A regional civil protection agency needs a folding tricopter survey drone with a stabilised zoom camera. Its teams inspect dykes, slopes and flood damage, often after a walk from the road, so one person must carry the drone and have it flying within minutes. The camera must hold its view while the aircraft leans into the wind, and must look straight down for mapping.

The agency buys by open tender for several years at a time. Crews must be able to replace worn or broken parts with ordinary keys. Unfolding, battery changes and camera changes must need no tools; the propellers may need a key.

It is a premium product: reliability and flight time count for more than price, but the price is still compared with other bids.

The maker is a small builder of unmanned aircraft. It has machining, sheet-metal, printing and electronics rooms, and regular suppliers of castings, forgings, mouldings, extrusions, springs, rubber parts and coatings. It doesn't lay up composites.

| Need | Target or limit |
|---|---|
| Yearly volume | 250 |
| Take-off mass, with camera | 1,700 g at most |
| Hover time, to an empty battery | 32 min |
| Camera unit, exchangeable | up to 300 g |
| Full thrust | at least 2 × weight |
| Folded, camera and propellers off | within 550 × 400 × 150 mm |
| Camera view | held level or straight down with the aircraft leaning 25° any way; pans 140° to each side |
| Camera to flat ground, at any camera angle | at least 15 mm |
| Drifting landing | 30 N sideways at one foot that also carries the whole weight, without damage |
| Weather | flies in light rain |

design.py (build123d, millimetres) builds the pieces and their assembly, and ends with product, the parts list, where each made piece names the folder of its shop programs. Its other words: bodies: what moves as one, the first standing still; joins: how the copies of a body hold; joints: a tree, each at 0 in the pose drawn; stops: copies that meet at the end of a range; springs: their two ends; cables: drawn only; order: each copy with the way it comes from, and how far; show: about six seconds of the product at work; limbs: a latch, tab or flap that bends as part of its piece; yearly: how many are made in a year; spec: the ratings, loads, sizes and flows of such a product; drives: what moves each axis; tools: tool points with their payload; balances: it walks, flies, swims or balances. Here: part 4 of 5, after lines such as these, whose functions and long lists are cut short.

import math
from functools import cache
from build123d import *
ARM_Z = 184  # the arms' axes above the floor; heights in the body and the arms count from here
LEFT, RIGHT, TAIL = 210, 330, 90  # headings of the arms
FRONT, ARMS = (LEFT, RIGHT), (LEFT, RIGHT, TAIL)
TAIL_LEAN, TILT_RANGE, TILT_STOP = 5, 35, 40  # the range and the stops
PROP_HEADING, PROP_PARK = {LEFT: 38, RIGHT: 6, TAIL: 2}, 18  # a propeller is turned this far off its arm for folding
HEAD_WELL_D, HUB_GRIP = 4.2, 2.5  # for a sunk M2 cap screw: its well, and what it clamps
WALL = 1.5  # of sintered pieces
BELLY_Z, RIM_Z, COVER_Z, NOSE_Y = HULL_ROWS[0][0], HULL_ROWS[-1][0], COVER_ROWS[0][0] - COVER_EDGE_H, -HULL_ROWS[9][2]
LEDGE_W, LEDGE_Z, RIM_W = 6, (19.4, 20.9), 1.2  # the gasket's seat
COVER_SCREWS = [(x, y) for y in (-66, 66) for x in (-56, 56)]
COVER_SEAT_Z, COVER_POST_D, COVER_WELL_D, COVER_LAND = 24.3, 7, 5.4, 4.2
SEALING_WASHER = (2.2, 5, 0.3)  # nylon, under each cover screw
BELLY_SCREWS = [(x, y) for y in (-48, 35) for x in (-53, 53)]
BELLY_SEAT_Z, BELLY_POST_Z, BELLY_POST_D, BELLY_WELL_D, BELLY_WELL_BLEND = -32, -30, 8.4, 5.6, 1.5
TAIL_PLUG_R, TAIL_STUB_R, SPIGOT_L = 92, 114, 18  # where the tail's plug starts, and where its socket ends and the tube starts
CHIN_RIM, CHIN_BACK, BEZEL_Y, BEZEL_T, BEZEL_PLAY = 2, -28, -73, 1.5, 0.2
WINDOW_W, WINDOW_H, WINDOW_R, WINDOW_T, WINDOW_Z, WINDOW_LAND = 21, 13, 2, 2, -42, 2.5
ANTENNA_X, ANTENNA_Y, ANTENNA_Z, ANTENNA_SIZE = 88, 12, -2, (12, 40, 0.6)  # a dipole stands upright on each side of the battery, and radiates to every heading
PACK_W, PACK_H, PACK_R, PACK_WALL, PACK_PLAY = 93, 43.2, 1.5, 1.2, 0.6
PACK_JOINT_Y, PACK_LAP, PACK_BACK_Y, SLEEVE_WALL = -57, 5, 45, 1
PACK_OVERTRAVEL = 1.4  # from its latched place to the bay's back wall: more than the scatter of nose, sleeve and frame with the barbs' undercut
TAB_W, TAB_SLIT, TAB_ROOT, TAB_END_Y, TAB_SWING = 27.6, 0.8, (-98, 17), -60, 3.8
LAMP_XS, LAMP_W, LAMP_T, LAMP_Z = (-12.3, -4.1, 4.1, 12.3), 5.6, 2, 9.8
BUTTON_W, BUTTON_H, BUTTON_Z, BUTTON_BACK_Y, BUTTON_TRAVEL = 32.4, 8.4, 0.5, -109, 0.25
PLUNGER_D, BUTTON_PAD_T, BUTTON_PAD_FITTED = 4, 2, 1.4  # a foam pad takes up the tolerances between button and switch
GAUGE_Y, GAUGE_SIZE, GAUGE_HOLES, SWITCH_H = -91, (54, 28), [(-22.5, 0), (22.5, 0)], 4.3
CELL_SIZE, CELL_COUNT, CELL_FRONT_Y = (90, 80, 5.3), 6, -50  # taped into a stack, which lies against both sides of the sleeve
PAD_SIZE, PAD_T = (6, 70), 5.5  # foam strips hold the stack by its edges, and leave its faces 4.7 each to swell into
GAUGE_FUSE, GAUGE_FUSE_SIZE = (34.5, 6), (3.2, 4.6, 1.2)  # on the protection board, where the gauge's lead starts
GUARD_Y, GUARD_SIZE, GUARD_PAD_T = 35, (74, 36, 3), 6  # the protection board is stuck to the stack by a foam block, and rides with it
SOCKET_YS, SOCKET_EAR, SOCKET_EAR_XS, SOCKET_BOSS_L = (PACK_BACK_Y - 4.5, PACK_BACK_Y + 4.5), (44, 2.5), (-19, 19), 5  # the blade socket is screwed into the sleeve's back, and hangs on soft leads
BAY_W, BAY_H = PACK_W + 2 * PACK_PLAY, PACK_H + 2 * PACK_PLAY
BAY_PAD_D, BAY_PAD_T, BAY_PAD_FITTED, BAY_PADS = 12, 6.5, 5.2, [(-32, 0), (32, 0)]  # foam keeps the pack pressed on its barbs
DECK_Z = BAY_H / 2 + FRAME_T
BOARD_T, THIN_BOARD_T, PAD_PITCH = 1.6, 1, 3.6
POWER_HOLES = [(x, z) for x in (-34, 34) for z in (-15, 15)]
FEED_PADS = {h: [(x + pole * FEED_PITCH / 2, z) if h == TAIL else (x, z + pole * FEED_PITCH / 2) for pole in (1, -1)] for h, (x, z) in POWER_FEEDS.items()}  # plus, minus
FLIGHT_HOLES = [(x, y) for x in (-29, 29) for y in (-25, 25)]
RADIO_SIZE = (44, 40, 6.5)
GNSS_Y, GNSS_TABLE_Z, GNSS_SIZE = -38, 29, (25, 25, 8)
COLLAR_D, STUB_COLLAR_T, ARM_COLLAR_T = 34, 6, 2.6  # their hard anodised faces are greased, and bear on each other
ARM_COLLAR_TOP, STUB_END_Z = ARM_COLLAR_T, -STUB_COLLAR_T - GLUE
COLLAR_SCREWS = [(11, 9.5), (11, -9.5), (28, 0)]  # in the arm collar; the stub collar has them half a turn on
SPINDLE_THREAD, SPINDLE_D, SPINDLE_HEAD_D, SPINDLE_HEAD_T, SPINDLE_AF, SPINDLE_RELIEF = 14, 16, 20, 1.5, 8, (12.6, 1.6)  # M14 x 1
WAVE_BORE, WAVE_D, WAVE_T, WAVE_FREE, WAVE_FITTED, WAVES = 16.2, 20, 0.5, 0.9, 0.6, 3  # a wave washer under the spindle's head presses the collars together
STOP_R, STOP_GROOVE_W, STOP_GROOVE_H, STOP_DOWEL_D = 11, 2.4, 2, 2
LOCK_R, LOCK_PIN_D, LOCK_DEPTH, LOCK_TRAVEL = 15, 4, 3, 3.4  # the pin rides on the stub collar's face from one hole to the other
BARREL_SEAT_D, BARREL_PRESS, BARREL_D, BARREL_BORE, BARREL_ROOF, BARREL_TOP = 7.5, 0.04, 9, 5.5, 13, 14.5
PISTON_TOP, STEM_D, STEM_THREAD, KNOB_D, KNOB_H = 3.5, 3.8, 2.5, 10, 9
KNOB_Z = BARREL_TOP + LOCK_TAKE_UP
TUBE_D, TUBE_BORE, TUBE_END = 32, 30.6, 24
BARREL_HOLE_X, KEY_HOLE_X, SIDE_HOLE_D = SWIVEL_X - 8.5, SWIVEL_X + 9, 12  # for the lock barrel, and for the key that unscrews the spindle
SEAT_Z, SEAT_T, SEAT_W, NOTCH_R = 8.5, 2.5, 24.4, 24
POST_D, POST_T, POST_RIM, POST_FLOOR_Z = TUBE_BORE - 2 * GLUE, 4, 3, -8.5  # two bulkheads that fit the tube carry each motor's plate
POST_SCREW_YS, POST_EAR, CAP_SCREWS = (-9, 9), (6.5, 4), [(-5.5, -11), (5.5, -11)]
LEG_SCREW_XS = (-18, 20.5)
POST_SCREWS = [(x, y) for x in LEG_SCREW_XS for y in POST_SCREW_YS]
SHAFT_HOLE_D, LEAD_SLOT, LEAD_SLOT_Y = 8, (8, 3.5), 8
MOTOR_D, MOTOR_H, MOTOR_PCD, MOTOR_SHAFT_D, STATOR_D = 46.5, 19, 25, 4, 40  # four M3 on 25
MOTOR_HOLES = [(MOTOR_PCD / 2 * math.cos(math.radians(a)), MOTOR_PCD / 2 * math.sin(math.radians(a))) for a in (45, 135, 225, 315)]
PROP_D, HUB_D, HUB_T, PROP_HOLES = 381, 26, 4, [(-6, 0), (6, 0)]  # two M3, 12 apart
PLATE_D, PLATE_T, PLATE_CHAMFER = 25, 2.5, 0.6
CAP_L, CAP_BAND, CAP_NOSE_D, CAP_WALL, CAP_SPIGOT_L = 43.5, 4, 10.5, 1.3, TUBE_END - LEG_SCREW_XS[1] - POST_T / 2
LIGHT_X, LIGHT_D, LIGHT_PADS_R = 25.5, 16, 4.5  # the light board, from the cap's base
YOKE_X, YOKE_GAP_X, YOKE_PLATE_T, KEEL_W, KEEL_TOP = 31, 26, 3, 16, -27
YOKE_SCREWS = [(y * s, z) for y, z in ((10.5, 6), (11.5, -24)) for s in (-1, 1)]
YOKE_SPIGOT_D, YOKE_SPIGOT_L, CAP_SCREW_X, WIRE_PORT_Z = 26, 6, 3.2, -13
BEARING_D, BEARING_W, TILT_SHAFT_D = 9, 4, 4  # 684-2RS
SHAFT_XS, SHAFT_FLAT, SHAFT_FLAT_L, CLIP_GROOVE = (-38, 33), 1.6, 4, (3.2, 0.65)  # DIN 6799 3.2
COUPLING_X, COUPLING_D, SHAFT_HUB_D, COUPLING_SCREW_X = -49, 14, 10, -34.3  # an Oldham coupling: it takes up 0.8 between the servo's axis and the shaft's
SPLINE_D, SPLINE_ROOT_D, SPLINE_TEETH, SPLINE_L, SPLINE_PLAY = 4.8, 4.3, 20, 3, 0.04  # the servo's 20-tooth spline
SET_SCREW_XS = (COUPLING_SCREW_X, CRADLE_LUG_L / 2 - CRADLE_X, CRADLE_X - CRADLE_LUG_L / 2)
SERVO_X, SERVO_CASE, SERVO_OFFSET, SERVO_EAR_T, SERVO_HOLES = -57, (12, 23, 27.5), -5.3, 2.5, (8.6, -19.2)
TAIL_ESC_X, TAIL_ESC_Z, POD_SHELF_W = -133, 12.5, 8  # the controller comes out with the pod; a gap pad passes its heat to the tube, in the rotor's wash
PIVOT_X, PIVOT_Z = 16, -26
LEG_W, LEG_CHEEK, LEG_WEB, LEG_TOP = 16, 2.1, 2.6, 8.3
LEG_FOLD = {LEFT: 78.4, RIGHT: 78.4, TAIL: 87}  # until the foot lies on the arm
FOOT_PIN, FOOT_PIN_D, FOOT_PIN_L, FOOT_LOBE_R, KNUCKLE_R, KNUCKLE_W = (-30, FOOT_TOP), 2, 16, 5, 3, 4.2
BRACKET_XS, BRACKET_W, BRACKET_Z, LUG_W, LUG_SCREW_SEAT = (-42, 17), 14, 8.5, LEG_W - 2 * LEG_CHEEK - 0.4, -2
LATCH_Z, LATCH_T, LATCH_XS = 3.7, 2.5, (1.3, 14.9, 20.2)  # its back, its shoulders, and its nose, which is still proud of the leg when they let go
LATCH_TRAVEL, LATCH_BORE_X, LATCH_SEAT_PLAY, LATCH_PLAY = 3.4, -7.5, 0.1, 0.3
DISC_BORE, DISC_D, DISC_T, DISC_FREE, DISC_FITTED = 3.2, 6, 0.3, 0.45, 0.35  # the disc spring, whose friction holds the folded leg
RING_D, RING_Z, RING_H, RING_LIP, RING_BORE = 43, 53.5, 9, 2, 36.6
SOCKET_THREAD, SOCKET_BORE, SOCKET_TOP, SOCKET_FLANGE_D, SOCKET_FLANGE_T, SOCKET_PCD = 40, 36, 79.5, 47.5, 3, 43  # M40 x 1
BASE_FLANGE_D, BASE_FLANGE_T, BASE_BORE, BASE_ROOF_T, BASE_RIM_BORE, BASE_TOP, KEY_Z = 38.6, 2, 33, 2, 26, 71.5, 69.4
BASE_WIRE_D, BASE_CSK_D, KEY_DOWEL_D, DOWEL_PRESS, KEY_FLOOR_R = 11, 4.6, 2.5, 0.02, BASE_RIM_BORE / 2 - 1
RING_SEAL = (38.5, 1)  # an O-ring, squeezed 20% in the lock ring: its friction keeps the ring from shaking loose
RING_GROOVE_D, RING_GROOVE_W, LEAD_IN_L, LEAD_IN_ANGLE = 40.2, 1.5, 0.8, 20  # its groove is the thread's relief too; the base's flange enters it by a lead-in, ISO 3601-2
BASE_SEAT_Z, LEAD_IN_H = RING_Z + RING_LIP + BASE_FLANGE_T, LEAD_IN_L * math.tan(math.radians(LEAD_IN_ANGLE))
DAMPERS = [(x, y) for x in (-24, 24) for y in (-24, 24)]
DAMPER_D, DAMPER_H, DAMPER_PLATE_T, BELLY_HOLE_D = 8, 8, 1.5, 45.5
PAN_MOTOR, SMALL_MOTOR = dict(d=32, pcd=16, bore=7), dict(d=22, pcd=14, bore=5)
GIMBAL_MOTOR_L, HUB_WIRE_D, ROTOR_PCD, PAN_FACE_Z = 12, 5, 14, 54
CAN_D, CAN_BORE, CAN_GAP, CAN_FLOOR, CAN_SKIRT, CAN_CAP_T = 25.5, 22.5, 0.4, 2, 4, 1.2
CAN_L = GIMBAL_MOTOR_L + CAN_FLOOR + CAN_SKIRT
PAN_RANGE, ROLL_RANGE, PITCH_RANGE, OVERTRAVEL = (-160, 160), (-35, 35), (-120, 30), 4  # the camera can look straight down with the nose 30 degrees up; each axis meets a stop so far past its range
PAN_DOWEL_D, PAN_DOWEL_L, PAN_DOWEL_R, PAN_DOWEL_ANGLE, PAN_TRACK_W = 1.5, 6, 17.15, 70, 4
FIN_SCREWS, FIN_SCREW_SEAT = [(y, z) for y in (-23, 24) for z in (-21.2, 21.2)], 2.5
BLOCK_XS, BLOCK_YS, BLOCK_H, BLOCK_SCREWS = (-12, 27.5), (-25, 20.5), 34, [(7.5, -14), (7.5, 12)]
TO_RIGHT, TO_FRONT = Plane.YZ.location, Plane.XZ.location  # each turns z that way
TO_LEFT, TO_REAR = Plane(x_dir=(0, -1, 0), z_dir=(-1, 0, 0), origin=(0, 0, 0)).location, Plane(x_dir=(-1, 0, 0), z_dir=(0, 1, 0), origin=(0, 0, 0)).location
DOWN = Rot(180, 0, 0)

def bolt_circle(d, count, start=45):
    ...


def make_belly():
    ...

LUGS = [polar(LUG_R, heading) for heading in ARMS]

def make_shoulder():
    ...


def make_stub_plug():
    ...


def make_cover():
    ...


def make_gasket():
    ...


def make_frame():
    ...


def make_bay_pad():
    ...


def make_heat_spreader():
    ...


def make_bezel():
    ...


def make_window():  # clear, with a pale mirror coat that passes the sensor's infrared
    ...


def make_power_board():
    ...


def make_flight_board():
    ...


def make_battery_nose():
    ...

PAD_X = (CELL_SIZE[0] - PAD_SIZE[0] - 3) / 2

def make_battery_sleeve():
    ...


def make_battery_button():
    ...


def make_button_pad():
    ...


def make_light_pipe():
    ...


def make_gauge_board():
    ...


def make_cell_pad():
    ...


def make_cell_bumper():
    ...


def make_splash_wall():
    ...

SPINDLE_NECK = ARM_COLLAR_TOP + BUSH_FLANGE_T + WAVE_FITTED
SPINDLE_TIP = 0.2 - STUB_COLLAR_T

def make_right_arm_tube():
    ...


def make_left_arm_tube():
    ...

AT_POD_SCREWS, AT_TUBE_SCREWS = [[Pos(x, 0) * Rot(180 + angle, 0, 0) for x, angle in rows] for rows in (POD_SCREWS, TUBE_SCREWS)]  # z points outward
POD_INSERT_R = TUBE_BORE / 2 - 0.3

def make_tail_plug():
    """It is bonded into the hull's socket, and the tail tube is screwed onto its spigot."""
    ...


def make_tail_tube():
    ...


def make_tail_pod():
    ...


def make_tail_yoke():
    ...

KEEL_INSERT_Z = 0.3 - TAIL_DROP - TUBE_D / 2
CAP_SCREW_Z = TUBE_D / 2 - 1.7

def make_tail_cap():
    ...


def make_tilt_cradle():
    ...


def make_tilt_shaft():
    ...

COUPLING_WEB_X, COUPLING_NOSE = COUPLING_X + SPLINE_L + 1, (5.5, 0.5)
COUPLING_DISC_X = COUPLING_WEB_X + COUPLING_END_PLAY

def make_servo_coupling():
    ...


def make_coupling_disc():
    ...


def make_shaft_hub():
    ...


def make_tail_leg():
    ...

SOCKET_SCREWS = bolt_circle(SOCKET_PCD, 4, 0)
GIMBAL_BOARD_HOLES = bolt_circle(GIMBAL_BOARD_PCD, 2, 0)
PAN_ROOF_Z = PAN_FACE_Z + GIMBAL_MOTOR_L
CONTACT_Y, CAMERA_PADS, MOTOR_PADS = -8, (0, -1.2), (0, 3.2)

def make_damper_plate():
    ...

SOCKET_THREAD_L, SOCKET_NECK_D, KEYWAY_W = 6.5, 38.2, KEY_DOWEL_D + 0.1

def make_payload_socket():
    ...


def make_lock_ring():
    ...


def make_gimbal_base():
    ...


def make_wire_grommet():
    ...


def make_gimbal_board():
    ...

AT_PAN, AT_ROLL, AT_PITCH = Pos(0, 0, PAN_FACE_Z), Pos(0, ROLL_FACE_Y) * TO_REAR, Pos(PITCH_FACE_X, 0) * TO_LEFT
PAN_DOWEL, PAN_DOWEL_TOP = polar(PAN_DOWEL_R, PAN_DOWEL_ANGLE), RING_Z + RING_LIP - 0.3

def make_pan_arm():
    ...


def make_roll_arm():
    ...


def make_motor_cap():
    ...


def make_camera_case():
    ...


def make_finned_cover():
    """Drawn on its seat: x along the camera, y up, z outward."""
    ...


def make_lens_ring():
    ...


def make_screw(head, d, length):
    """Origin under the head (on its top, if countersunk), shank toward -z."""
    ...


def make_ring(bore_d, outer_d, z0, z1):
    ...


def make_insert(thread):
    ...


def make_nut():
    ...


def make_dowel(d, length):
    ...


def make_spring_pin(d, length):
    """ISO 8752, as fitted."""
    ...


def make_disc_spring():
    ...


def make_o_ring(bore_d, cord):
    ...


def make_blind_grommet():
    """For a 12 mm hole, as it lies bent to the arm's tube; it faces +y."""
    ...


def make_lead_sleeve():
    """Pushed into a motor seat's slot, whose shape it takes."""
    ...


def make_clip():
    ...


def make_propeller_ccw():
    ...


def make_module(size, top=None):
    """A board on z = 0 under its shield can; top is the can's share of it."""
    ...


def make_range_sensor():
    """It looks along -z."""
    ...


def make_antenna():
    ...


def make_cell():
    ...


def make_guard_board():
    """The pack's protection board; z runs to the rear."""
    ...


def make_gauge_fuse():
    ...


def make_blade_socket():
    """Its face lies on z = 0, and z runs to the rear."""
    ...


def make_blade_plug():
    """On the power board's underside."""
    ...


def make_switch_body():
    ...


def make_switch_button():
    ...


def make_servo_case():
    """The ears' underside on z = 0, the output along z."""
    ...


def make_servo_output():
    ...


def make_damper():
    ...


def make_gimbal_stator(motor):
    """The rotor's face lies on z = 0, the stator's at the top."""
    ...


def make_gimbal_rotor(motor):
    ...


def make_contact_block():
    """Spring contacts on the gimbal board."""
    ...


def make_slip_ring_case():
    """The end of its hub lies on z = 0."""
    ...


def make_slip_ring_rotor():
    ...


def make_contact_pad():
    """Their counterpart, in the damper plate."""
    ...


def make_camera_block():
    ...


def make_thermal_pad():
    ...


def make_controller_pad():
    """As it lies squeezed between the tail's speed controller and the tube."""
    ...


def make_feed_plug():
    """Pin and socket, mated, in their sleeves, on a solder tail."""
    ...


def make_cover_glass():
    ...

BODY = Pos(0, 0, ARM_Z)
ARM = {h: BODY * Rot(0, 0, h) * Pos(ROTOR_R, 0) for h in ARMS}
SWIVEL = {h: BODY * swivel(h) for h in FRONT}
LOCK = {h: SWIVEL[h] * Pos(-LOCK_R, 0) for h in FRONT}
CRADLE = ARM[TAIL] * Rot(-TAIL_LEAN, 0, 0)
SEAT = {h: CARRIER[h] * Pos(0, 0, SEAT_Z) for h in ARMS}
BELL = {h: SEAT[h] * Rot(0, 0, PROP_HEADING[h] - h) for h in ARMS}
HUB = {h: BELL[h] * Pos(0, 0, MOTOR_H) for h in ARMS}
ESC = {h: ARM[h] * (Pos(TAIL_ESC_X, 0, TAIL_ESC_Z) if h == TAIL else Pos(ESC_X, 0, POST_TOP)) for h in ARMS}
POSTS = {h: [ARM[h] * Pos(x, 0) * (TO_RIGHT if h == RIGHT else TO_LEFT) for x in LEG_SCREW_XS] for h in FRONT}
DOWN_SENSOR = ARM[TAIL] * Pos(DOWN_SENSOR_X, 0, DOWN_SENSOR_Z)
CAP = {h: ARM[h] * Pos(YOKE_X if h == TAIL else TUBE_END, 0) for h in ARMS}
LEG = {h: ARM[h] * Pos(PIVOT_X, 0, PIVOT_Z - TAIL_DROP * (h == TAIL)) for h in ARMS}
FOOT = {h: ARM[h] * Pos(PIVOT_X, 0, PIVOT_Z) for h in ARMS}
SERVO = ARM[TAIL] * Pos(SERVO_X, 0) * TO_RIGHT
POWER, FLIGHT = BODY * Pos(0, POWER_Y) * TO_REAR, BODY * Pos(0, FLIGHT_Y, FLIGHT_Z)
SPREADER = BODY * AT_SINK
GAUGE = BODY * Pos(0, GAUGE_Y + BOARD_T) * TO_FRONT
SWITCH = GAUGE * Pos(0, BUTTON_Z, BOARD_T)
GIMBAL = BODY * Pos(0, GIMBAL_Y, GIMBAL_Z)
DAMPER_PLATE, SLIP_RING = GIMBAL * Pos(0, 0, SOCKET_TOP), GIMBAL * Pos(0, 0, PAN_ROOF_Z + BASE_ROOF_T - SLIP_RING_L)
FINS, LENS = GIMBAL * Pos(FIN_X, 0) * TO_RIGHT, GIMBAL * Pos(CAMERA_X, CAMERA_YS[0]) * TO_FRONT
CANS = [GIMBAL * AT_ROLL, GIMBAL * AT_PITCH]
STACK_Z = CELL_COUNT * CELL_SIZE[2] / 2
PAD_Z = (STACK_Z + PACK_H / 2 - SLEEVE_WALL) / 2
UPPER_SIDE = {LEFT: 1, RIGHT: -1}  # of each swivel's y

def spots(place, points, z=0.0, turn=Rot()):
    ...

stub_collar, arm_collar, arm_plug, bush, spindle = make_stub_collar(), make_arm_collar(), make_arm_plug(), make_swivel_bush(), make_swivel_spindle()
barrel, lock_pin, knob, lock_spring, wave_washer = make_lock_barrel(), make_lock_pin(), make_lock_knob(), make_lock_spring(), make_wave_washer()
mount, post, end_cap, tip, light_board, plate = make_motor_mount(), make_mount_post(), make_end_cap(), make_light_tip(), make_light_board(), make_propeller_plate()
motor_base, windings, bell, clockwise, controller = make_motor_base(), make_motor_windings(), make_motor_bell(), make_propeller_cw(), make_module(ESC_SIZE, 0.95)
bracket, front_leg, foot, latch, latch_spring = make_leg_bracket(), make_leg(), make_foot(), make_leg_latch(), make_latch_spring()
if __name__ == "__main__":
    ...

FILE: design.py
    cell, cell_pad, sensor, antenna, damper, motor_cap = make_cell(), make_cell_pad(), make_range_sensor(), make_antenna(), make_damper(), make_motor_cap()
    small_stator, small_rotor = make_gimbal_stator(SMALL_MOTOR), make_gimbal_rotor(SMALL_MOTOR)
    inner_ring, outer_ring = make_ring(TILT_SHAFT_D, 5.6, 0, BEARING_W), make_ring(5.7, BEARING_D, 0, BEARING_W)
    insert_m2, insert_m2_5, insert_m3, nut, disc_spring = make_insert(2), make_insert(2.5), make_insert(3), make_nut(), make_disc_spring()
    m2x5, m2x6, tapping, set_screw = make_screw("cap", 2, 5), make_screw("cap", 2, 6), make_screw("pan", 2.2, 6.5), make_screw("set", 3, 3)
    m2_5x4, m2_5x6, m2_5x10, m2_5x20 = (make_screw("button", 2.5, length) for length in (4, 6, 10, 20))
    m3x5, m3x6, m3x10 = (make_screw("button", 3, length) for length in (5, 6, 10))
    sunk_m2x5, sunk_m2_5x10, sunk_m2_5x6, long_tapping = make_screw("sunk", 2, 5), make_screw("sunk", 2.5, 10), make_screw("sunk", 2.5, 6), make_screw("pan", 2.2, 9.5)
    liner, stop_dowel, foot_dowel = make_ring(SPINDLE_AF - 0.9, SPINDLE_AF + 0.2, SPINDLE_TIP - 0.3, SPINDLE_NECK + SPINDLE_HEAD_T + 0.3), make_spring_pin(STOP_DOWEL_D, 4), make_spring_pin(FOOT_PIN_D, FOOT_PIN_L)
    bay_pad, sealing_washer, blind_grommet, lead_sleeve = make_bay_pad(), make_ring(*SEALING_WASHER[:2], 0, SEALING_WASHER[2]), make_blind_grommet(), make_lead_sleeve()
    feed_plug, stub_plug, stub_screws = make_feed_plug(), make_stub_plug(), [(-x, y) for x, y in COLLAR_SCREWS]
    bearing_places = [ARM[TAIL] * Pos(x, 0) * TO_RIGHT for x in (-YOKE_X, YOKE_X - BEARING_W)]

    assembly = Compound(children=[
        BODY * make_belly(),  # Belly-1
        BODY * make_shoulder(),  # Shoulder-1
        BODY * make_cover(),  # Cover-1
        BODY * Pos(0, 0, LEDGE_Z[1]) * make_gasket(),  # Gasket-1
        BODY * make_frame(),  # Frame-1
        BODY * make_bezel(),  # Bezel-1
        BODY * Pos(0, BEZEL_Y, WINDOW_Z) * TO_FRONT * make_window(),  # Window-1
        *[place * insert_m2 for place in spots(BODY, COVER_SCREWS, COVER_Z)],  # Cover insert
        *[place * sealing_washer for place in spots(BODY, COVER_SCREWS, COVER_SEAT_Z)],  # Sealing washer
        *[place * m2x5 for place in spots(BODY, COVER_SCREWS, COVER_SEAT_Z + SEALING_WASHER[2])],  # Cover screw
        *[place * insert_m2_5 for place in spots(BODY, LUGS, BAY_H / 2) + spots(BODY, BELLY_SCREWS, BELLY_POST_Z, DOWN)],  # Frame insert
        *[place * m2_5x6 for place in spots(BODY, LUGS, DECK_Z + 1) + spots(BODY, BELLY_SCREWS, BELLY_SEAT_Z, DOWN)],  # Frame screw
        SPREADER * make_heat_spreader(),  # Heat spreader-1
        SPREADER * make_module(RADIO_SIZE),  # Radio-1
        BODY * Pos(0, GNSS_Y, GNSS_TABLE_Z) * make_module(GNSS_SIZE),  # Satellite receiver-1
        FLIGHT * make_flight_board(),  # Flight board-1
        POWER * make_power_board(),  # Power board-1
        POWER * make_blade_plug(),  # Blade plug-1
        *[place * feed_plug for h in ARMS for place in spots(POWER, FEED_PADS[h], BOARD_T)],  # Feed plug
        *[place * bay_pad for place in spots(BODY * TO_REAR, BAY_PADS, PACK_BACK_Y + BAY_PAD_FITTED - BAY_PAD_T)],  # Bay pad
        *[place * tapping for place in spots(FLIGHT, FLIGHT_HOLES, BOARD_T) + spots(POWER, POWER_HOLES, BOARD_T)],  # Board screw
        BODY * Pos(0, BEZEL_Y + BEZEL_T + WALL, WINDOW_Z) * TO_REAR * sensor,  # Range sensor-1
        DOWN_SENSOR * sensor,  # Range sensor-2
        BODY * Pos(-ANTENNA_X, ANTENNA_Y, ANTENNA_Z) * TO_RIGHT * antenna,  # Antenna-1
        BODY * Pos(ANTENNA_X, ANTENNA_Y, ANTENNA_Z) * TO_LEFT * antenna,  # Antenna-2

        BODY * make_battery_nose(),  # Battery nose-1
        BODY * make_battery_sleeve(),  # Battery sleeve-1
        BODY * Pos(0, 0, BUTTON_Z) * make_battery_button(),  # Battery button-1
        SWITCH * Pos(0, 0, SWITCH_H + BUTTON_PAD_FITTED - BUTTON_PAD_T) * make_button_pad(),  # Button pad-1
        BODY * Pos(0, 0, LAMP_Z - LAMP_T / 2) * make_light_pipe(),  # Light pipe-1
        GAUGE * make_gauge_board(),  # Gauge board-1
        SWITCH * make_switch_body(),  # Gauge switch-1
        SWITCH * make_switch_button(),  # Gauge switch button-1
        *[place * tapping for place in spots(GAUGE, GAUGE_HOLES, 0, DOWN)],  # Gauge screw
        *[BODY * Pos(0, CELL_FRONT_Y, k * CELL_SIZE[2] - STACK_Z) * cell for k in range(CELL_COUNT)],  # Cell
        *[BODY * Pos(hand * PAD_X, CELL_FRONT_Y + CELL_SIZE[1] / 2, z) * cell_pad for z in (-PAD_Z - PAD_T / 2, PAD_Z - PAD_T / 2) for hand in (-1, 1)],  # Cell pad
        BODY * Pos(0, CELL_FRONT_Y) * TO_FRONT * make_splash_wall(),  # Splash wall-1
        BODY * Pos(0, GUARD_Y - GUARD_PAD_T) * TO_REAR * make_cell_bumper(),  # Cell bumper-1
        BODY * Pos(0, GUARD_Y) * TO_REAR * make_guard_board(),  # Protection board-1
        BODY * Pos(GAUGE_FUSE[0], GUARD_Y, GAUGE_FUSE[1]) * TO_FRONT * make_gauge_fuse(),  # Gauge fuse-1
        BODY * Pos(0, SOCKET_YS[1]) * TO_REAR * make_blade_socket(),  # Blade socket-1
        *[BODY * Pos(x, PACK_BACK_Y + SOCKET_EAR[1]) * TO_REAR * tapping for x in SOCKET_EAR_XS],  # Pack screw

        *[SWIVEL[h] * stub_plug for h in FRONT],  # Stub plug
        *[SWIVEL[h] * stub_collar for h in FRONT],  # Stub collar
        *[place * insert_m2_5 for h in FRONT for place in spots(SWIVEL[h], stub_screws, -STUB_COLLAR_T)],  # Stub insert
        *[place * sunk_m2_5x10 for h in FRONT for place in spots(SWIVEL[h], stub_screws, -0.1)],  # Stub screw
        *[SWIVEL[h] * arm_collar for h in FRONT],  # Arm collar
        *[SWIVEL[h] * arm_plug for h in FRONT],  # Arm plug
        *[place * insert_m2_5 for h in FRONT for place in spots(SWIVEL[h], COLLAR_SCREWS, ARM_COLLAR_TOP, DOWN)],  # Plug insert
        *[place * sunk_m2_5x6 for h in FRONT for place in spots(SWIVEL[h], COLLAR_SCREWS, 0.1, DOWN)],  # Plug screw
        *[SWIVEL[h] * Pos(0, UPPER_SIDE[h] * STOP_R, -1.5) * stop_dowel for h in FRONT],  # Stop dowel
        *[SWIVEL[h] * bush for h in FRONT],  # Swivel bush
        *[SWIVEL[h] * Pos(0, 0, SPINDLE_NECK - WAVE_FITTED) * wave_washer for h in FRONT],  # Swivel washer
        *[SWIVEL[h] * spindle for h in FRONT],  # Swivel spindle
        *[SWIVEL[h] * liner for h in FRONT],  # Wire liner
        *[LOCK[h] * barrel for h in FRONT],  # Lock barrel
        *[LOCK[h] * lock_pin for h in FRONT],  # Lock pin
        *[LOCK[h] * Pos(0, 0, PISTON_TOP) * lock_spring for h in FRONT],  # Lock spring
        *[LOCK[h] * Pos(0, 0, KNOB_Z) * knob for h in FRONT],  # Lock knob
        ARM[LEFT] * make_left_arm_tube(),  # Left arm tube-1
        ARM[RIGHT] * make_right_arm_tube(),  # Right arm tube-1
        *[ARM[h] * Pos(KEY_HOLE_X, 0) * Rot(180 * (h == LEFT), 0, 0) * blind_grommet for h in FRONT],  # Blind grommet
        *[SEAT[h] * Pos(0, 0, -SEAT_T) * mount for h in FRONT],  # Motor mount
        *[place * post for h in FRONT for place in POSTS[h]],  # Mount post
        *[place * sunk_m2_5x6 for h in FRONT for place in spots(SEAT[h], POST_SCREWS, -0.05)],  # Post screw
        *[place * Pos(TUBE_D / 2, 0) * TO_RIGHT * m2_5x4 for h in FRONT for place in POSTS[h]],  # Side screw
        *[CAP[h] * end_cap for h in FRONT],  # End cap
        *[place * long_tapping for h in FRONT for place in spots(CAP[h] * TO_RIGHT, CAP_SCREWS, -CAP_SPIGOT_L - POST_T, DOWN)],  # End cap screw

        ARM[TAIL] * make_tail_plug(),  # Tail plug-1
        *[ARM[TAIL] * place * Pos(0, 0, POD_INSERT_R) * insert_m2_5 for place in AT_TUBE_SCREWS],  # Tube insert
        *[ARM[TAIL] * place * Pos(0, 0, TUBE_D / 2) * m2_5x6 for place in AT_TUBE_SCREWS],  # Tube screw
        BODY * Pos(0, TAIL_STUB_R) * TO_REAR * make_tail_tube(),  # Tail tube-1
        ARM[TAIL] * make_tail_pod(),  # Tail pod-1
        *[ARM[TAIL] * place * Pos(0, 0, POD_INSERT_R) * insert_m2_5 for place in AT_POD_SCREWS],  # Pod insert
        *[ARM[TAIL] * place * Pos(0, 0, TUBE_D / 2) * m2_5x6 for place in AT_POD_SCREWS],  # Pod screw
        ARM[TAIL] * Pos(TAIL_ESC_X, 0) * make_controller_pad(),  # Controller pad-1
        ARM[TAIL] * make_tail_yoke(),  # Tail yoke-1
        *[place * long_tapping for place in spots(ARM[TAIL] * TO_RIGHT, YOKE_SCREWS, YOKE_PLATE_T - YOKE_X)],  # Yoke screw
        *[place * insert_m2_5 for place in spots(ARM[TAIL], [(x, 0) for x in LEG_SCREW_XS], KEEL_INSERT_Z, DOWN)],  # Keel insert
        SERVO * make_servo_case(),  # Servo-1
        CRADLE * Pos(SERVO_X, 0) * TO_RIGHT * make_servo_output(),  # Servo output-1
        *[place * long_tapping for place in spots(SERVO, [(0, z) for z in SERVO_HOLES], SERVO_EAR_T)],  # Servo screw
        CRADLE * make_servo_coupling(),  # Servo coupling-1
        CRADLE * Pos(COUPLING_WEB_X, 0) * TO_RIGHT * m2x5,  # Spline screw-1
        CRADLE * Pos(COUPLING_DISC_X, 0) * TO_RIGHT * make_coupling_disc(),  # Coupling disc-1
        CRADLE * make_shaft_hub(),  # Shaft hub-1
        *[place * outer_ring for place in bearing_places],  # Tilt bearing outer
        *[place * inner_ring for place in bearing_places],  # Tilt bearing inner
        CRADLE * make_tilt_shaft(),  # Tilt shaft-1
        CRADLE * Pos(YOKE_X, 0) * TO_RIGHT * make_clip(),  # Shaft clip-1
        CRADLE * make_tilt_cradle(),  # Tilt cradle-1
        *[CRADLE * Pos(x, SHAFT_FLAT + 3) * TO_REAR * set_screw for x in SET_SCREW_XS],  # Set screw
        CAP[TAIL] * make_tail_cap(),  # Tail cap-1
        CAP[TAIL] * Pos(CAP_SCREW_X, 0, CAP_SCREW_Z) * tapping,  # Cap screw-1

        *[ESC[h] * DOWN * controller for h in ARMS],  # Speed controller

        *[SEAT[h] * Pos(0, LEAD_SLOT_Y) * lead_sleeve for h in ARMS],  # Lead sleeve
        *[SEAT[h] * motor_base for h in ARMS],  # Motor base
        *[SEAT[h] * windings for h in ARMS],  # Motor windings
        *[BELL[h] * bell for h in ARMS],  # Motor bell
        *[place * m3x6 for h in ARMS for place in spots(SEAT[h], MOTOR_HOLES, -SEAT_T, DOWN)],  # Motor screw
        *[HUB[h] * clockwise for h in (LEFT, TAIL)],  # Clockwise propeller
        HUB[RIGHT] * make_propeller_ccw(),  # Anticlockwise propeller-1
        *[HUB[h] * Pos(0, 0, HUB_T) * plate for h in ARMS],  # Propeller plate
        *[place * m3x10 for h in ARMS for place in spots(HUB[h], PROP_HOLES, HUB_T + PLATE_T)],  # Propeller screw
        *[CAP[h] * Pos(LIGHT_X, 0) * TO_RIGHT * light_board for h in ARMS],  # Light board
        CAP[LEFT] * Pos(CAP_L, 0) * TO_RIGHT * tip,  # Frosted tip-1
        *[CAP[h] * Pos(CAP_L, 0) * TO_RIGHT * tip for h in (RIGHT, TAIL)],  # Tinted tip

        *[LEG[h] * bracket for h in ARMS],  # Leg bracket
        *[LEG[h] * Pos(LEG_SCREW_XS[0] - PIVOT_X, 0, BRACKET_Z) * DOWN * m2_5x10 for h in ARMS],  # Bracket screw
        *[LEG[h] * Pos(LEG_SCREW_XS[1] - PIVOT_X, 0, LUG_SCREW_SEAT) * DOWN * m2_5x20 for h in ARMS],  # Lug screw
        *[LEG[h] * Pos(0, 0, LATCH_Z - LATCH_T / 2) * latch for h in ARMS],  # Leg latch
        *[LEG[h] * Pos(LATCH_BORE_X, 0, LATCH_Z) * TO_RIGHT * latch_spring for h in ARMS],  # Latch spring
        *[LEG[h] * front_leg for h in FRONT],  # Leg
        LEG[TAIL] * make_tail_leg(),  # Tail leg-1
        *[FOOT[h] * foot for h in ARMS],  # Foot
        *[FOOT[h] * TO_FRONT * Pos(*FOOT_PIN, -FOOT_PIN_L / 2) * foot_dowel for h in ARMS],  # Foot dowel
        *[LEG[h] * Pos(0, -LEG_W / 2) * TO_FRONT * m2_5x20 for h in ARMS],  # Pivot screw
        *[LEG[h] * Pos(0, LEG_W / 2) * TO_REAR * disc_spring for h in ARMS],  # Pivot washer
        *[LEG[h] * Pos(0, LEG_W / 2 + DISC_FITTED) * TO_REAR * nut for h in ARMS],  # Pivot nut

        *[place * insert_m3 for place in spots(DAMPER_PLATE, DAMPERS, -DAMPER_H)],  # Damper insert
        *[place * damper for place in spots(DAMPER_PLATE, DAMPERS, -DAMPER_H)],  # Damper
        DAMPER_PLATE * make_damper_plate(),  # Damper plate-1
        *[place * m3x5 for place in spots(DAMPER_PLATE, DAMPERS, DAMPER_PLATE_T)],  # Damper screw
        GIMBAL * make_payload_socket(),  # Payload socket-1
        *[place * m2x5 for place in spots(DAMPER_PLATE, SOCKET_SCREWS, DAMPER_PLATE_T)],  # Socket screw
        DAMPER_PLATE * Pos(0, CONTACT_Y) * make_contact_pad(),  # Contact pad-1
        GIMBAL * make_lock_ring(),  # Lock ring-1
        GIMBAL * make_gimbal_base(),  # Gimbal base-1
        GIMBAL * Pos(0, 0, BASE_SEAT_Z - RING_GROOVE_W / 2) * make_o_ring(*RING_SEAL),  # Ring seal-1
        GIMBAL * Pos(0, 0, PAN_ROOF_Z) * make_wire_grommet(),  # Wire grommet-1
        GIMBAL * Pos(0, BASE_RIM_BORE / 2 + 2, KEY_Z) * TO_REAR * make_dowel(KEY_DOWEL_D, 4),  # Key dowel-1
        GIMBAL * Pos(0, 0, BASE_TOP) * make_gimbal_board(),  # Gimbal board-1
        GIMBAL * Pos(0, CONTACT_Y, BASE_TOP + THIN_BOARD_T) * make_contact_block(),  # Spring contacts-1
        *[place * m2x5 for place in spots(GIMBAL, GIMBAL_BOARD_HOLES, BASE_TOP + THIN_BOARD_T)],  # Gimbal board screw
        GIMBAL * AT_PAN * make_gimbal_stator(PAN_MOTOR),  # Pan stator-1
        GIMBAL * AT_PAN * make_gimbal_rotor(PAN_MOTOR),  # Pan rotor-1
        *[place * small_stator for place in CANS],  # Gimbal stator
        *[place * small_rotor for place in CANS],  # Gimbal rotor
        SLIP_RING * make_slip_ring_case(),  # Slip ring-1
        SLIP_RING * make_slip_ring_rotor(),  # Slip ring rotor-1
        *[place * sunk_m2x5 for place in spots(GIMBAL, bolt_circle(PAN_MOTOR["pcd"], 4), PAN_ROOF_Z + BASE_ROOF_T - 0.05)],  # Pan screw
        *[place * m2x5 for can in CANS for place in spots(can, bolt_circle(SMALL_MOTOR["pcd"], 4), GIMBAL_MOTOR_L + CAN_FLOOR)],  # Stator screw
        *[place * m2x5 for face in (GIMBAL * AT_PAN, *CANS) for place in spots(face, bolt_circle(ROTOR_PCD, 4), -HUB_GRIP, DOWN)],  # Rotor screw
        GIMBAL * make_pan_arm(),  # Pan arm-1
        GIMBAL * Pos(*PAN_DOWEL, PAN_DOWEL_TOP - PAN_DOWEL_L) * make_spring_pin(PAN_DOWEL_D, PAN_DOWEL_L),  # Pan dowel-1
        GIMBAL * make_roll_arm(),  # Roll arm-1
        *[can * Pos(0, 0, CAN_L) * motor_cap for can in CANS],  # Motor cap
        GIMBAL * make_camera_case(),  # Camera case-1
        GIMBAL * make_camera_block(),  # Camera block-1
        *[place * m2x5 for place in spots(GIMBAL, BLOCK_SCREWS, -BLOCK_H / 2 - HUB_GRIP, DOWN)],  # Block screw
        GIMBAL * Pos(BLOCK_XS[1], 0) * TO_RIGHT * make_thermal_pad(),  # Thermal pad-1
        FINS * make_finned_cover(),  # Finned cover-1
        *[place * insert_m2 for place in spots(FINS, FIN_SCREWS)],  # Camera insert
        *[place * m2x6 for place in spots(FINS, FIN_SCREWS, FIN_SCREW_SEAT)],  # Camera screw
        LENS * make_lens_ring(),  # Lens ring-1
        LENS * Pos(0, 0, 1) * make_cover_glass(),  # Cover glass-1
    ])


# ================================================================ product
def at(place, *point):
    return [round(v, 3) for v in (place * Pos(*point)).position]


def way(place, *direction):
    return [round(v, 5) for v in (place * Pos(*direction)).position - place.position]


def copies(name, count, first=1):
    return [f"{name}-{k}" for k in range(first, first + count)]


def of(heading, *names):
    k = ARMS.index(heading)
    return [copy for name in names for copy in (copies(name[0], name[1], k * name[1] + 1) if isinstance(name, tuple) else [f"{name}-{k + 1}"])]


def made(name, material, finish, **more):
    return {name: {"folder": name.lower().replace(" ", "_"), "material": material, "finish": finish, **more}}


def unit(bought, material, finish, grams, **more):
    return {"bought": bought, "material": material, "finish": finish, "grams": grams, **more}


def thread(d, pitch, start, end, male=False):
    return {"male": male, "d": d, "pitch": pitch, "from": list(start), "to": list(end)}


def tapped(d, points, z0, z1):
    return [thread(d, {2: 0.4, 2.5: 0.45, 3: 0.5}[d], (*point, z0), (*point, z1)) for point in points]


GREY, MATT, MATT_PAINT, GLOSS, BLACK_ALU = "#b9bcc2 paint", "#24262a plastic", "#24262a paint", "#14161a paint", "black anodised"
NYLON, ALU, CAST_ALU, STAINLESS = "PA12", "aluminium 6061-T6", "aluminium A356", "stainless steel 303"
SIDE = {LEFT: "left", RIGHT: "right", TAIL: "tail"}
TUBE = {LEFT: "Left arm tube-1", RIGHT: "Right arm tube-1"}
PROPELLER = {LEFT: "Clockwise propeller-1", RIGHT: "Anticlockwise propeller-1", TAIL: "Clockwise propeller-2"}
SHANK = {LEFT: "Leg-1", RIGHT: "Leg-2", TAIL: "Tail leg-1"}
TIP = {LEFT: "Frosted tip-1", RIGHT: "Tinted tip-1", TAIL: "Tinted tip-2"}
CONE = {LEFT: "End cap-1", RIGHT: "End cap-2", TAIL: "Tail cap-1"}
ARM_BODY = {LEFT: "left arm", RIGHT: "right arm", TAIL: "body"}
MOTOR_BODY = ARM_BODY | {TAIL: "cradle"}
OUTRUNNER = "brushless outrunner motor 4008, 380 KV, 22.2 V, 16 A, shaft 4"
PAN_UNIT, SMALL_UNIT = "hollow-shaft gimbal motor 2604, bore 7, with encoder and driver, 12 V, 0.05 N m", "hollow-shaft gimbal motor 1806 with encoder and driver, 12 V, 0.02 N m"
SLIP_UNIT = "capsule slip ring 6.5 x 13.5, 12 gold ways of 1 A, with leads"
SERVO_UNIT, SWITCH_UNIT = "brushless micro servo 23 x 12 x 27.5, steel gears, 7.4 V, 2 A, 0.9 N m", "sealed push switch 6 x 6, IP67, surface mount, 2.5 N"

pieces = {
    **made("Belly", "PA6-GF30", GREY), **made("Shoulder", "PA6-GF30", GREY), **made("Cover", "PC-ABS", GREY), **made("Stub plug", NYLON, MATT), **made("Tail plug", NYLON, MATT),
    **made("Frame", NYLON, MATT), **made("Gasket", "foam", "black rubber"),
    **made("Bezel", NYLON, GLOSS), **made("Window", "acrylic", "#ecece6 plastic"), **made("Heat spreader", "aluminium 6063-T6", BLACK_ALU), **made("Bay pad", "foam", "black rubber"),
    **made("Flight board", "FR4", "green"), **made("Power board", "FR4", "green"), **made("Gauge board", "FR4", "green"), **made("Gimbal board", "FR4", "green"), **made("Light board", "FR4", "green"),
    **made("Battery nose", NYLON, GREY), **made("Battery sleeve", NYLON, MATT), **made("Battery button", NYLON, "#232833 plastic"),
    **made("Light pipe", "acrylic", "#70748c plastic"), **made("Cell pad", "foam", "black rubber"), **made("Cell bumper", "foam", "black rubber"), **made("Splash wall", "foam", "black rubber"),
    **made("Button pad", "foam", "black rubber"),
    **made("Stub collar", ALU, BLACK_ALU), **made("Arm collar", ALU, BLACK_ALU), **made("Arm plug", NYLON, MATT), **made("Swivel bush", "acetal (POM)", "white plastic"),
    **made("Swivel spindle", "aluminium 7075-T6", "grey anodised", threads=[thread(SPINDLE_THREAD, 1, (0, 0, SPINDLE_TIP), (0, 0, -SPINDLE_RELIEF[1]), True)]),
    **made("Lock barrel", ALU, BLACK_ALU),
    **made("Lock pin", STAINLESS, "stainless steel", threads=[thread(STEM_THREAD, 0.45, (0, 0, KNOB_Z), (0, 0, KNOB_Z + 4), True)]),
    **made("Lock knob", ALU, BLACK_ALU, threads=tapped(STEM_THREAD, [(0, 0)], 0, KNOB_H)),
    **made("Lock spring", "stainless steel 304", "stainless steel"), **made("Latch spring", "stainless steel 304", "stainless steel"),
    **made("Left arm tube", ALU, GREY), **made("Right arm tube", ALU, GREY), **made("Tail tube", ALU, GREY), **made("Motor mount", ALU, BLACK_ALU), **made("Mount post", ALU, "aluminium"),
    **made("End cap", NYLON, GLOSS), **made("Tail cap", NYLON, GLOSS), **made("Propeller plate", ALU, "aluminium"),
    "Frosted tip": {"folder": "light_tip", "material": "acrylic", "finish": "#b4b8b8 plastic"}, "Tinted tip": {"folder": "light_tip", "material": "acrylic", "finish": "#2c3a3c translucent plastic"},
    **made("Tail pod", NYLON, GREY), **made("Tail yoke", NYLON, MATT), **made("Tilt cradle", ALU, BLACK_ALU), **made("Tilt shaft", STAINLESS, "stainless steel"), **made("Servo coupling", ALU, "aluminium"),
    **made("Coupling disc", "acetal (POM)", "white plastic"), **made("Shaft hub", ALU, "aluminium"),
    **made("Leg bracket", NYLON, MATT), **made("Leg", "PA6-GF30", MATT), **made("Tail leg", "PA6-GF30", MATT), **made("Foot", NYLON, MATT), **made("Leg latch", ALU, BLACK_ALU),
    **made("Damper plate", "aluminium 5052-H32", "aluminium"), **made("Gimbal base", ALU, BLACK_ALU), **made("Wire grommet", "rubber EPDM", "black rubber"),
    **made("Payload socket", ALU, BLACK_ALU, threads=[thread(SOCKET_THREAD, 1, (0, 0, BASE_SEAT_Z), (0, 0, BASE_SEAT_Z + SOCKET_THREAD_L), True)]),
    **made("Lock ring", ALU, BLACK_ALU, threads=[thread(SOCKET_THREAD, 1, (0, 0, BASE_SEAT_Z), (0, 0, RING_Z + RING_H))]),
    **made("Pan arm", CAST_ALU, MATT_PAINT), **made("Roll arm", CAST_ALU, MATT_PAINT), **made("Camera case", NYLON, MATT), **made("Motor cap", ALU, BLACK_ALU),
    **made("Finned cover", ALU, "grey anodised"), **made("Lens ring", ALU, BLACK_ALU),

    "Motor base": unit(OUTRUNNER, "aluminium 7075", BLACK_ALU, 14, threads=tapped(3, MOTOR_HOLES, 0, 4)),
    "Motor windings": unit(OUTRUNNER, "copper on silicon steel", "copper", 36),
    "Motor bell": unit(OUTRUNNER, "aluminium and steel", BLACK_ALU, 28, threads=tapped(3, PROP_HOLES, MOTOR_H, 15.4)),
    "Clockwise propeller": unit("carbon propeller 15 x 5 inch, clockwise", "carbon fibre", GLOSS, 19),
    "Anticlockwise propeller": unit("carbon propeller 15 x 5 inch, anticlockwise", "carbon fibre", GLOSS, 19),
    "Speed controller": unit("brushless speed controller 30 A, 25.2 V", "FR4", "blue plastic", 6),
    "Servo": unit(SERVO_UNIT, "aluminium", "red anodised", 21),
    "Servo output": unit(SERVO_UNIT, "steel", "steel", 1, threads=tapped(2, [(0, 0)], COUPLING_X + SPLINE_L - SERVO_X, COUPLING_X + SPLINE_L - SERVO_X - 5)),
    "Cell": unit("lithium polymer pouch cell 539080, 3.7 V, 5.2 Ah", "lithium polymer", "aluminium", 80),
    "Protection board": unit("protection and balancing board for 6 lithium cells, with 60 A fuse and thermistor", "FR4", "black plastic", 12),
    "Gauge fuse": unit("self-resetting PTC protector 1812, holds 0.1 A, 60 V, breaks 40 A", "polymer and copper", "green plastic", 0.05),
    "Blade socket": unit("battery blade socket with ears, 6 ways, 60 A, floating contacts, with six 18 AWG silicone leads", "copper and PA6", "black plastic", 5),
    "Blade plug": unit("battery blade connector, 6 ways, 60 A", "copper and PA6", "black plastic", 4),
    "Feed plug": unit("gold-plated bullet connector 2 mm, pin and socket, sleeved, 25 A", "brass", "gold", 0.4),
    "Gauge switch": unit(SWITCH_UNIT, "PA6", "black plastic", 0.25), "Gauge switch button": unit(SWITCH_UNIT, "POM", "grey plastic", 0.03),
    "Radio": unit("digital video and data radio module 2.4 GHz, 5 V, 4 W", "FR4", "steel", 20),
    "Satellite receiver": unit("GNSS receiver with patch antenna and compass on a rubber pad, 5 V", "ceramic", "#c9b48a plastic", 11),
    "Antenna": unit("adhesive dipole antenna 2.4 GHz on a rigid board 40 x 12", "FR4", "black plastic", 1),
    "Range sensor": unit("time-of-flight range sensor module, 5 V", "PC", "black plastic", 3),
    "Damper": unit("soft silicone buffer mount 8 x 8 M3, stud and tapped hole, 2 N/mm", "steel and silicone rubber", "black rubber", 1.3,
                   threads=[thread(3, 0.5, (0, 0, 0), (0, 0, -4), True), *tapped(3, [(0, 0)], DAMPER_H, DAMPER_H - 4)]),
    "Spring contacts": unit("spring-pin connector 2 x 5, pitch 2.54, 2 A", "brass and PA6", "gold", 1),
    "Contact pad": unit("target connector 2 x 5, pitch 2.54, 2 A, with leads", "brass and PA6", "black plastic", 1),
    "Pan stator": unit(PAN_UNIT, "aluminium and copper", BLACK_ALU, 14, threads=tapped(2, bolt_circle(PAN_MOTOR["pcd"], 4), GIMBAL_MOTOR_L, GIMBAL_MOTOR_L - 3.5)),
    "Pan rotor": unit(PAN_UNIT, "aluminium and steel", BLACK_ALU, 10, threads=tapped(2, bolt_circle(ROTOR_PCD, 4), 0, 3.2)),
    "Slip ring": unit(SLIP_UNIT, "stainless steel", "stainless steel", 1.2), "Slip ring rotor": unit(SLIP_UNIT, "brass and PA6", "black plastic", 0.6),
    "Gimbal stator": unit(SMALL_UNIT, "aluminium and copper", "copper", 9, threads=tapped(2, bolt_circle(SMALL_MOTOR["pcd"], 4), GIMBAL_MOTOR_L, GIMBAL_MOTOR_L - 3.5)),
    "Gimbal rotor": unit(SMALL_UNIT, "aluminium and steel", BLACK_ALU, 6, threads=tapped(2, bolt_circle(ROTOR_PCD, 4), 0, 3.2)),
    "Camera block": unit("zoom camera block with inertial sensor, 12 V, 3 W", "PC and glass", "#1e2a22 plastic", 55, threads=tapped(2, BLOCK_SCREWS, -BLOCK_H / 2, 4 - BLOCK_H / 2)),
    "Thermal pad": unit("thermal gap pad 30 x 26", "silicone", "blue rubber", 4),
    "Controller pad": unit("thermal gap pad 30 x 14 x 3, adhesive on one side, with a slip film on the other", "silicone", "blue rubber", 2),
    "Wire liner": unit("silicone sleeve 8 x 7", "silicone", "black rubber", 0.2),
    "Lead sleeve": unit("silicone sleeve 6 x 5", "silicone", "black rubber", 0.05),
    "Blind grommet": unit("rubber blanking plug for a 12 mm hole, low flange 15 x 1, 0.7 mm wall", "rubber EPDM", "black rubber", 0.4),
    "Pivot washer": unit("disc spring 6 x 3.2 x 0.3, free height 0.45, 119 N", "spring steel", "blackened steel", 0.05, flexible=True),
    "Swivel washer": unit(f"wave spring washer {WAVE_BORE} x {WAVE_D} x {WAVE_T}, free height {WAVE_FREE}, 100 N at {WAVE_FITTED}", "spring steel", "blackened steel", 0.42, flexible=True),
    "Foot dowel": unit("slotted spring pin ISO 8752 2 x 16, heavy duty, 2.82 kN", "spring steel", "blackened steel", 0.24, flexible=True),
    "Cover glass": unit("coated glass window 22 x 1", "glass", "clear", 1),
    **{name: {"bought": "sealed ball bearing 684-2RS, 4 x 9 x 4", "material": "bearing steel", "finish": "steel"} for name in ("Tilt bearing outer", "Tilt bearing inner")},
    "Shaft clip": {"bought": "DIN6799 3.2"},
    "Sealing washer": {"bought": "NYLON M2", "finish": "black plastic"}, "Ring seal": {"bought": "ORING 38.5x1", "material": "rubber NBR"},
    "Set screw": {"bought": "ISO4026 M3x3"}, "Propeller screw": {"bought": "ISO7380 M3x10"},
    "Stop dowel": unit("slotted spring pin ISO 8752 2 x 4, heavy duty, 2.82 kN", "spring steel", "blackened steel", 0.06),
    "Pan dowel": unit("slotted spring pin ISO 8752 1.5 x 6, heavy duty, 1.58 kN", "spring steel", "blackened steel", 0.05), "Key dowel": {"bought": "ISO2338 2.5x4"},
    **{name: {"bought": size, "finish": "blackened steel"} for size, names in {
        "ISO4762 M2x5": ("Cover screw", "Spline screw", "Socket screw", "Gimbal board screw", "Stator screw", "Rotor screw", "Block screw"), "ISO4762 M2x6": ("Camera screw",),
        "ISO7380 M2.5x4": ("Side screw",), "ISO7380 M2.5x6": ("Frame screw", "Pod screw", "Tube screw"), "ISO7380 M2.5x10": ("Bracket screw",), "ISO7380 M2.5x20": ("Lug screw", "Pivot screw"), "ISO10511 M2.5": ("Pivot nut",),
        "ISO7380 M3x5": ("Damper screw",), "ISO7380 M3x6": ("Motor screw",), "ISO10642 M2x5": ("Pan screw",), "ISO10642 M2.5x10": ("Stub screw",), "ISO10642 M2.5x6": ("Plug screw", "Post screw"),
        "TAPPING 2.2x6.5": ("Board screw", "Gauge screw", "Cap screw", "Pack screw"), "TAPPING 2.2x9.5": ("Yoke screw", "Servo screw", "End cap screw")}.items() for name in names},
    **{name: {"bought": size} for size, names in {"INSERT M2x3": ("Cover insert", "Camera insert"), "INSERT M3x4": ("Damper insert",),
                                                  "INSERT M2.5x4": ("Frame insert", "Stub insert", "Plug insert", "Pod insert", "Tube insert", "Keel insert")}.items() for name in names},
}
pieces["Stub collar"]["threads"] = [thread(SPINDLE_THREAD, 1, (0, 0, 0), (0, 0, -STUB_COLLAR_T))]

MOTOR_PARTS = ("Lead sleeve", "Motor base", "Motor windings", ("Motor screw", 4))
bodies = {
    "body": ["Belly-1"],
    "battery": ["Battery nose-1", "Battery sleeve-1", "Light pipe-1", "Gauge board-1", "Gauge switch-1", *copies("Gauge screw", 2), *copies("Cell", CELL_COUNT), *copies("Cell pad", 4), "Cell bumper-1", "Splash wall-1", "Protection board-1",
                "Gauge fuse-1", "Blade socket-1", *copies("Pack screw", 2)],
    "button": ["Battery button-1", "Button pad-1", "Gauge switch button-1"],
    **{ARM_BODY[h]: [TUBE[h], TIP[h], *of(h, "Arm collar", "Arm plug", ("Plug insert", 3), ("Plug screw", 3), "Stop dowel", "Swivel bush", "Lock barrel", "Lock spring", "Blind grommet", "Motor mount", ("Mount post", 2), ("Post screw", 4), ("Side screw", 2),
                                          "End cap", ("End cap screw", 2), "Speed controller", *MOTOR_PARTS, "Light board", "Leg bracket", "Bracket screw", "Lug screw", "Latch spring", "Pivot screw", "Pivot washer", "Pivot nut")] for h in FRONT},
    **{f"{SIDE[h]} lock": of(h, "Lock pin", "Lock knob") for h in FRONT},
    "cradle": ["Tilt cradle-1", "Tilt shaft-1", "Shaft clip-1", "Servo coupling-1", "Coupling disc-1", "Shaft hub-1", "Spline screw-1", "Servo output-1", *copies("Set screw", 3), *copies("Tilt bearing inner", 2), *of(TAIL, *MOTOR_PARTS)],
    **{f"{SIDE[h]} rotor": [PROPELLER[h], *of(h, "Motor bell", "Propeller plate", ("Propeller screw", 2))] for h in ARMS},
    **{f"{SIDE[h]} leg": [SHANK[h], *of(h, "Foot", "Foot dowel")] for h in ARMS},
    **{f"{SIDE[h]} latch": of(h, "Leg latch") for h in ARMS},
    "pan arm": ["Pan arm-1", "Pan dowel-1", "Pan rotor-1", "Slip ring rotor-1", *copies("Rotor screw", 4), "Gimbal stator-1", *copies("Stator screw", 4), "Motor cap-1"],
    "roll arm": ["Roll arm-1", "Gimbal rotor-1", *copies("Rotor screw", 4, 5), "Gimbal stator-2", *copies("Stator screw", 4, 5), "Motor cap-2"],
    "camera": ["Camera case-1", "Gimbal rotor-2", *copies("Rotor screw", 4, 9), "Camera block-1", *copies("Block screw", 2), "Thermal pad-1", "Finned cover-1",
               *copies("Camera insert", 4), *copies("Camera screw", 4), "Lens ring-1", "Cover glass-1"],
}


def joined(how, host, *parts):
    return [[part, host, how] for part in parts]


joins = [
    *joined("press", "Shoulder-1", *copies("Cover insert", 4), *copies("Frame insert", 3)), *joined("press", "Belly-1", *copies("Damper insert", 4)),
    *joined("press", "Frame-1", *copies("Frame insert", 4, 4)), *joined("press", "Tail yoke-1", *copies("Keel insert", 2)), *joined("glue", "Tail yoke-1", *copies("Tilt bearing outer", 2)),
    *joined("press", "Camera case-1", *copies("Camera insert", 4)), ["Key dowel-1", "Gimbal base-1", "press"], ["Pan dowel-1", "Pan arm-1", "press"],
    *joined("glue", "Belly-1", "Shoulder-1", "Bezel-1", "Range sensor-1", "Heat spreader-1", *copies("Antenna", 2), *copies("Stub plug", 2), "Tail plug-1"),
    ["Window-1", "Bezel-1", "glue"], ["Lead sleeve-3", "Tilt cradle-1", "glue"], *joined("glue", "Wire grommet-1", "Gimbal base-1", "Slip ring-1"), ["Slip ring rotor-1", "Pan rotor-1", "glue"],
    *joined("glue", "Shoulder-1", "Gasket-1", *copies("Stub plug", 2), "Tail plug-1"),
    *joined("press", "Tail pod-1", *copies("Pod insert", 3)), *joined("press", "Tail plug-1", *copies("Tube insert", 3)), *joined("glue", "Tail pod-1", "Range sensor-2", "Speed controller-3"), ["Controller pad-1", "Speed controller-3", "glue"],
    *joined("glue", "Heat spreader-1", "Radio-1"), *joined("glue", "Frame-1", "Satellite receiver-1", *copies("Bay pad", 2)),
    *joined("glue", "Battery nose-1", "Battery sleeve-1", "Light pipe-1"), *joined("glue", "Damper plate-1", "Contact pad-1"),
    *joined("glue", "Cell-1", *copies("Cell pad", 2)), *joined("glue", f"Cell-{CELL_COUNT}", *copies("Cell pad", 2, 3)), *[[f"Cell-{k + 1}", f"Cell-{k}", "glue"] for k in range(1, CELL_COUNT)],
    ["Protection board-1", "Cell bumper-1", "glue"], ["Button pad-1", "Battery button-1", "glue"],
    *joined("glue", "Cell-3", "Cell bumper-1", "Splash wall-1"), *joined("solder", "Protection board-1", *copies("Cell", CELL_COUNT), "Gauge fuse-1"),
    *joined("solder", "Power board-1", "Blade plug-1", *copies("Feed plug", 6)), ["Gauge switch-1", "Gauge board-1", "solder"], ["Spring contacts-1", "Gimbal board-1", "solder"],
    ["Motor cap-1", "Pan arm-1", "glue"], ["Motor cap-2", "Roll arm-1", "glue"], ["Lens ring-1", "Camera case-1", "glue"], ["Cover glass-1", "Lens ring-1", "glue"], ["Thermal pad-1", "Camera block-1", "glue"],
    *[join for h in FRONT for join in (*joined("press", *of(h, "Stub plug", ("Stub insert", 3))), *joined("press", *of(h, "Arm plug", ("Plug insert", 3))),
                                       *joined("press", *of(h, "Arm collar", "Stop dowel", "Swivel bush", "Lock barrel")),
                                       *joined("glue", TUBE[h], *of(h, "Arm plug")), *joined("glue", *of(h, "Arm collar", "Arm plug")), *joined("press", *of(h, "Swivel spindle", "Wire liner")),
                                       *joined("glue", *of(h, "Motor mount", "Speed controller", "Lead sleeve")),
                                       *joined("snap", TUBE[h], *of(h, "Blind grommet")))],
    *[join for h in ARMS for join in (*joined("glue", CONE[h], TIP[h], *of(h, "Light board")), *joined("press", *of(h, "Foot", "Foot dowel")), *joined("press", SHANK[h], *of(h, "Foot dowel")))],
]


def hinge(name, on, moves, place, axis, **more):
    return {"name": name, "type": "hinge", "on": on, "moves": moves, "at": at(place, 0, 0, 0), "axis": way(place, *axis), **more}


def slide(name, on, moves, place, axis, travel, **more):
    return hinge(name, on, moves, place, axis, range=[0, travel], **more) | {"type": "slide"}


SPIN = {LEFT: -1, RIGHT: 1, TAIL: -1}  # anticlockwise from above is positive
joints = [
    *[hinge(f"{SIDE[h]} rotor", MOTOR_BODY[h], f"{SIDE[h]} rotor", SEAT[h], (0, 0, SPIN[h])) for h in ARMS],
    hinge("tail tilt", "body", "cradle", ARM[TAIL], (1, 0, 0), range=[TAIL_LEAN - TILT_RANGE, TAIL_LEAN + TILT_RANGE]),
    hinge("pan", "body", "pan arm", GIMBAL, (0, 0, 1), range=list(PAN_RANGE)),
    hinge("roll", "pan arm", "roll arm", GIMBAL, (0, 1, 0), range=list(ROLL_RANGE)),
    hinge("pitch", "roll arm", "camera", GIMBAL, (-1, 0, 0), range=list(PITCH_RANGE)),
    *[hinge(f"{SIDE[h]} fold", "body", ARM_BODY[h], SWIVEL[h], (0, 0, -UPPER_SIDE[h]), range=[0, 180], lifted=True, holds_by=of(h, "Lock pin", "Stub collar"),
            after={f"{SIDE[h]} lock": LOCK_TRAVEL, f"{SIDE[h]} rotor": SPIN[h] * (h + UPPER_SIDE[h] * PROP_PARK - PROP_HEADING[h]) % 180}) for h in FRONT],
    *[slide(f"{SIDE[h]} lock", ARM_BODY[h], f"{SIDE[h]} lock", LOCK[h], (0, 0, 1), LOCK_TRAVEL) for h in FRONT],
    # The latch holds a leg open; folded, it is held by the friction of its pivot's disc spring
    *[hinge(f"{SIDE[h]} leg", ARM_BODY[h], f"{SIDE[h]} leg", LEG[h], (0, 1, 0), range=[0, LEG_FOLD[h]], lifted=True, holds_by=[*of(h, "Leg latch"), SHANK[h]],
            after={f"{SIDE[h]} latch": LATCH_TRAVEL}) for h in ARMS],
    *[slide(f"{SIDE[h]} latch", ARM_BODY[h], f"{SIDE[h]} latch", LEG[h] * Pos(0, 0, LATCH_Z), (-1, 0, 0), LATCH_TRAVEL) for h in ARMS],
    slide("battery", "body", "battery", BODY, (0, -1, 0), 150, comes_out=True, holds_by=["Battery nose-1", "Frame-1"], after={"upper tab": TAB_SWING, "lower tab": TAB_SWING})
    | {"range": [-PACK_OVERTRAVEL, 150]},
    slide("button", "battery", "button", SWITCH, (0, 0, -1), BUTTON_TRAVEL),  # the switch's travel; the foam pad gives some more
]
limbs = [{"name": name, "of": "Battery nose-1", "at": [0, TAB_ROOT[0], ARM_Z + side * TAB_ROOT[1]], "axis": [-side, 0, 0], "range": [0, TAB_SWING], "after": {"battery": -PACK_OVERTRAVEL / 2},
          "box": [[-TAB_W / 2 - 0.2, TAB_ROOT[0] - 5, min(side * (TAB_ROOT[1] + 0.1), side * PACK_H)], [TAB_W / 2 + 0.2, TAB_END_Y + 0.2, max(side * (TAB_ROOT[1] + 0.1), side * PACK_H)]]}
         for name, side in (("upper tab", 1), ("lower tab", -1))]
stops = [
    *[{"joint": f"{SIDE[h]} fold", "at": end, "between": of(h, "Stop dowel", "Stub collar")} for h in FRONT for end in (0, 180)],
    *[{"joint": f"{SIDE[h]} lock", "at": end, "between": of(h, "Lock pin", seat)} for h in FRONT for end, seat in ((0, "Stub collar"), (LOCK_TRAVEL, "Lock barrel"))],
    *[{"joint": f"{SIDE[h]} latch", "at": end, "between": of(h, "Leg latch", "Lug screw")} for h in ARMS for end in (0, LATCH_TRAVEL)],
    *[{"joint": f"{SIDE[h]} leg", "at": 0, "between": [SHANK[h], *of(h, "Leg bracket")]} for h in ARMS],
    *[{"joint": f"{SIDE[h]} leg", "at": LEG_FOLD[h], "between": [*of(h, "Foot"), "Tail pod-1" if h == TAIL else of(h, "Arm collar")[0]]} for h in ARMS],
    {"joint": "battery", "at": -PACK_OVERTRAVEL, "between": ["Battery sleeve-1", "Frame-1"]},
    *[{"joint": name, "at": end + math.copysign(OVERTRAVEL, end), "between": between} for name, ends, between in (
        ("pan", PAN_RANGE, ["Pan dowel-1", "Gimbal base-1"]), ("roll", ROLL_RANGE, ["Roll arm-1", "Pan arm-1"]), ("pitch", PITCH_RANGE, ["Camera case-1", "Roll arm-1"])) for end in ends],
    {"joint": "button", "at": 0, "between": ["Battery button-1", "Battery nose-1"]},
    {"joint": "button", "at": BUTTON_TRAVEL, "between": ["Gauge switch button-1", "Gauge switch-1"]},
]

springs = [
    *[{"copy": of(h, "Lock spring")[0], "from": [ARM_BODY[h], at(LOCK[h], 0, 0, BARREL_ROOF)], "to": [f"{SIDE[h]} lock", at(LOCK[h], 0, 0, PISTON_TOP)]} for h in FRONT],
    *[{"copy": of(h, "Latch spring")[0], "from": [ARM_BODY[h], at(LEG[h], LATCH_BORE_X, 0, LATCH_Z)], "to": [f"{SIDE[h]} latch", at(LEG[h], LATCH_XS[0], 0, LATCH_Z)]} for h in ARMS],
]
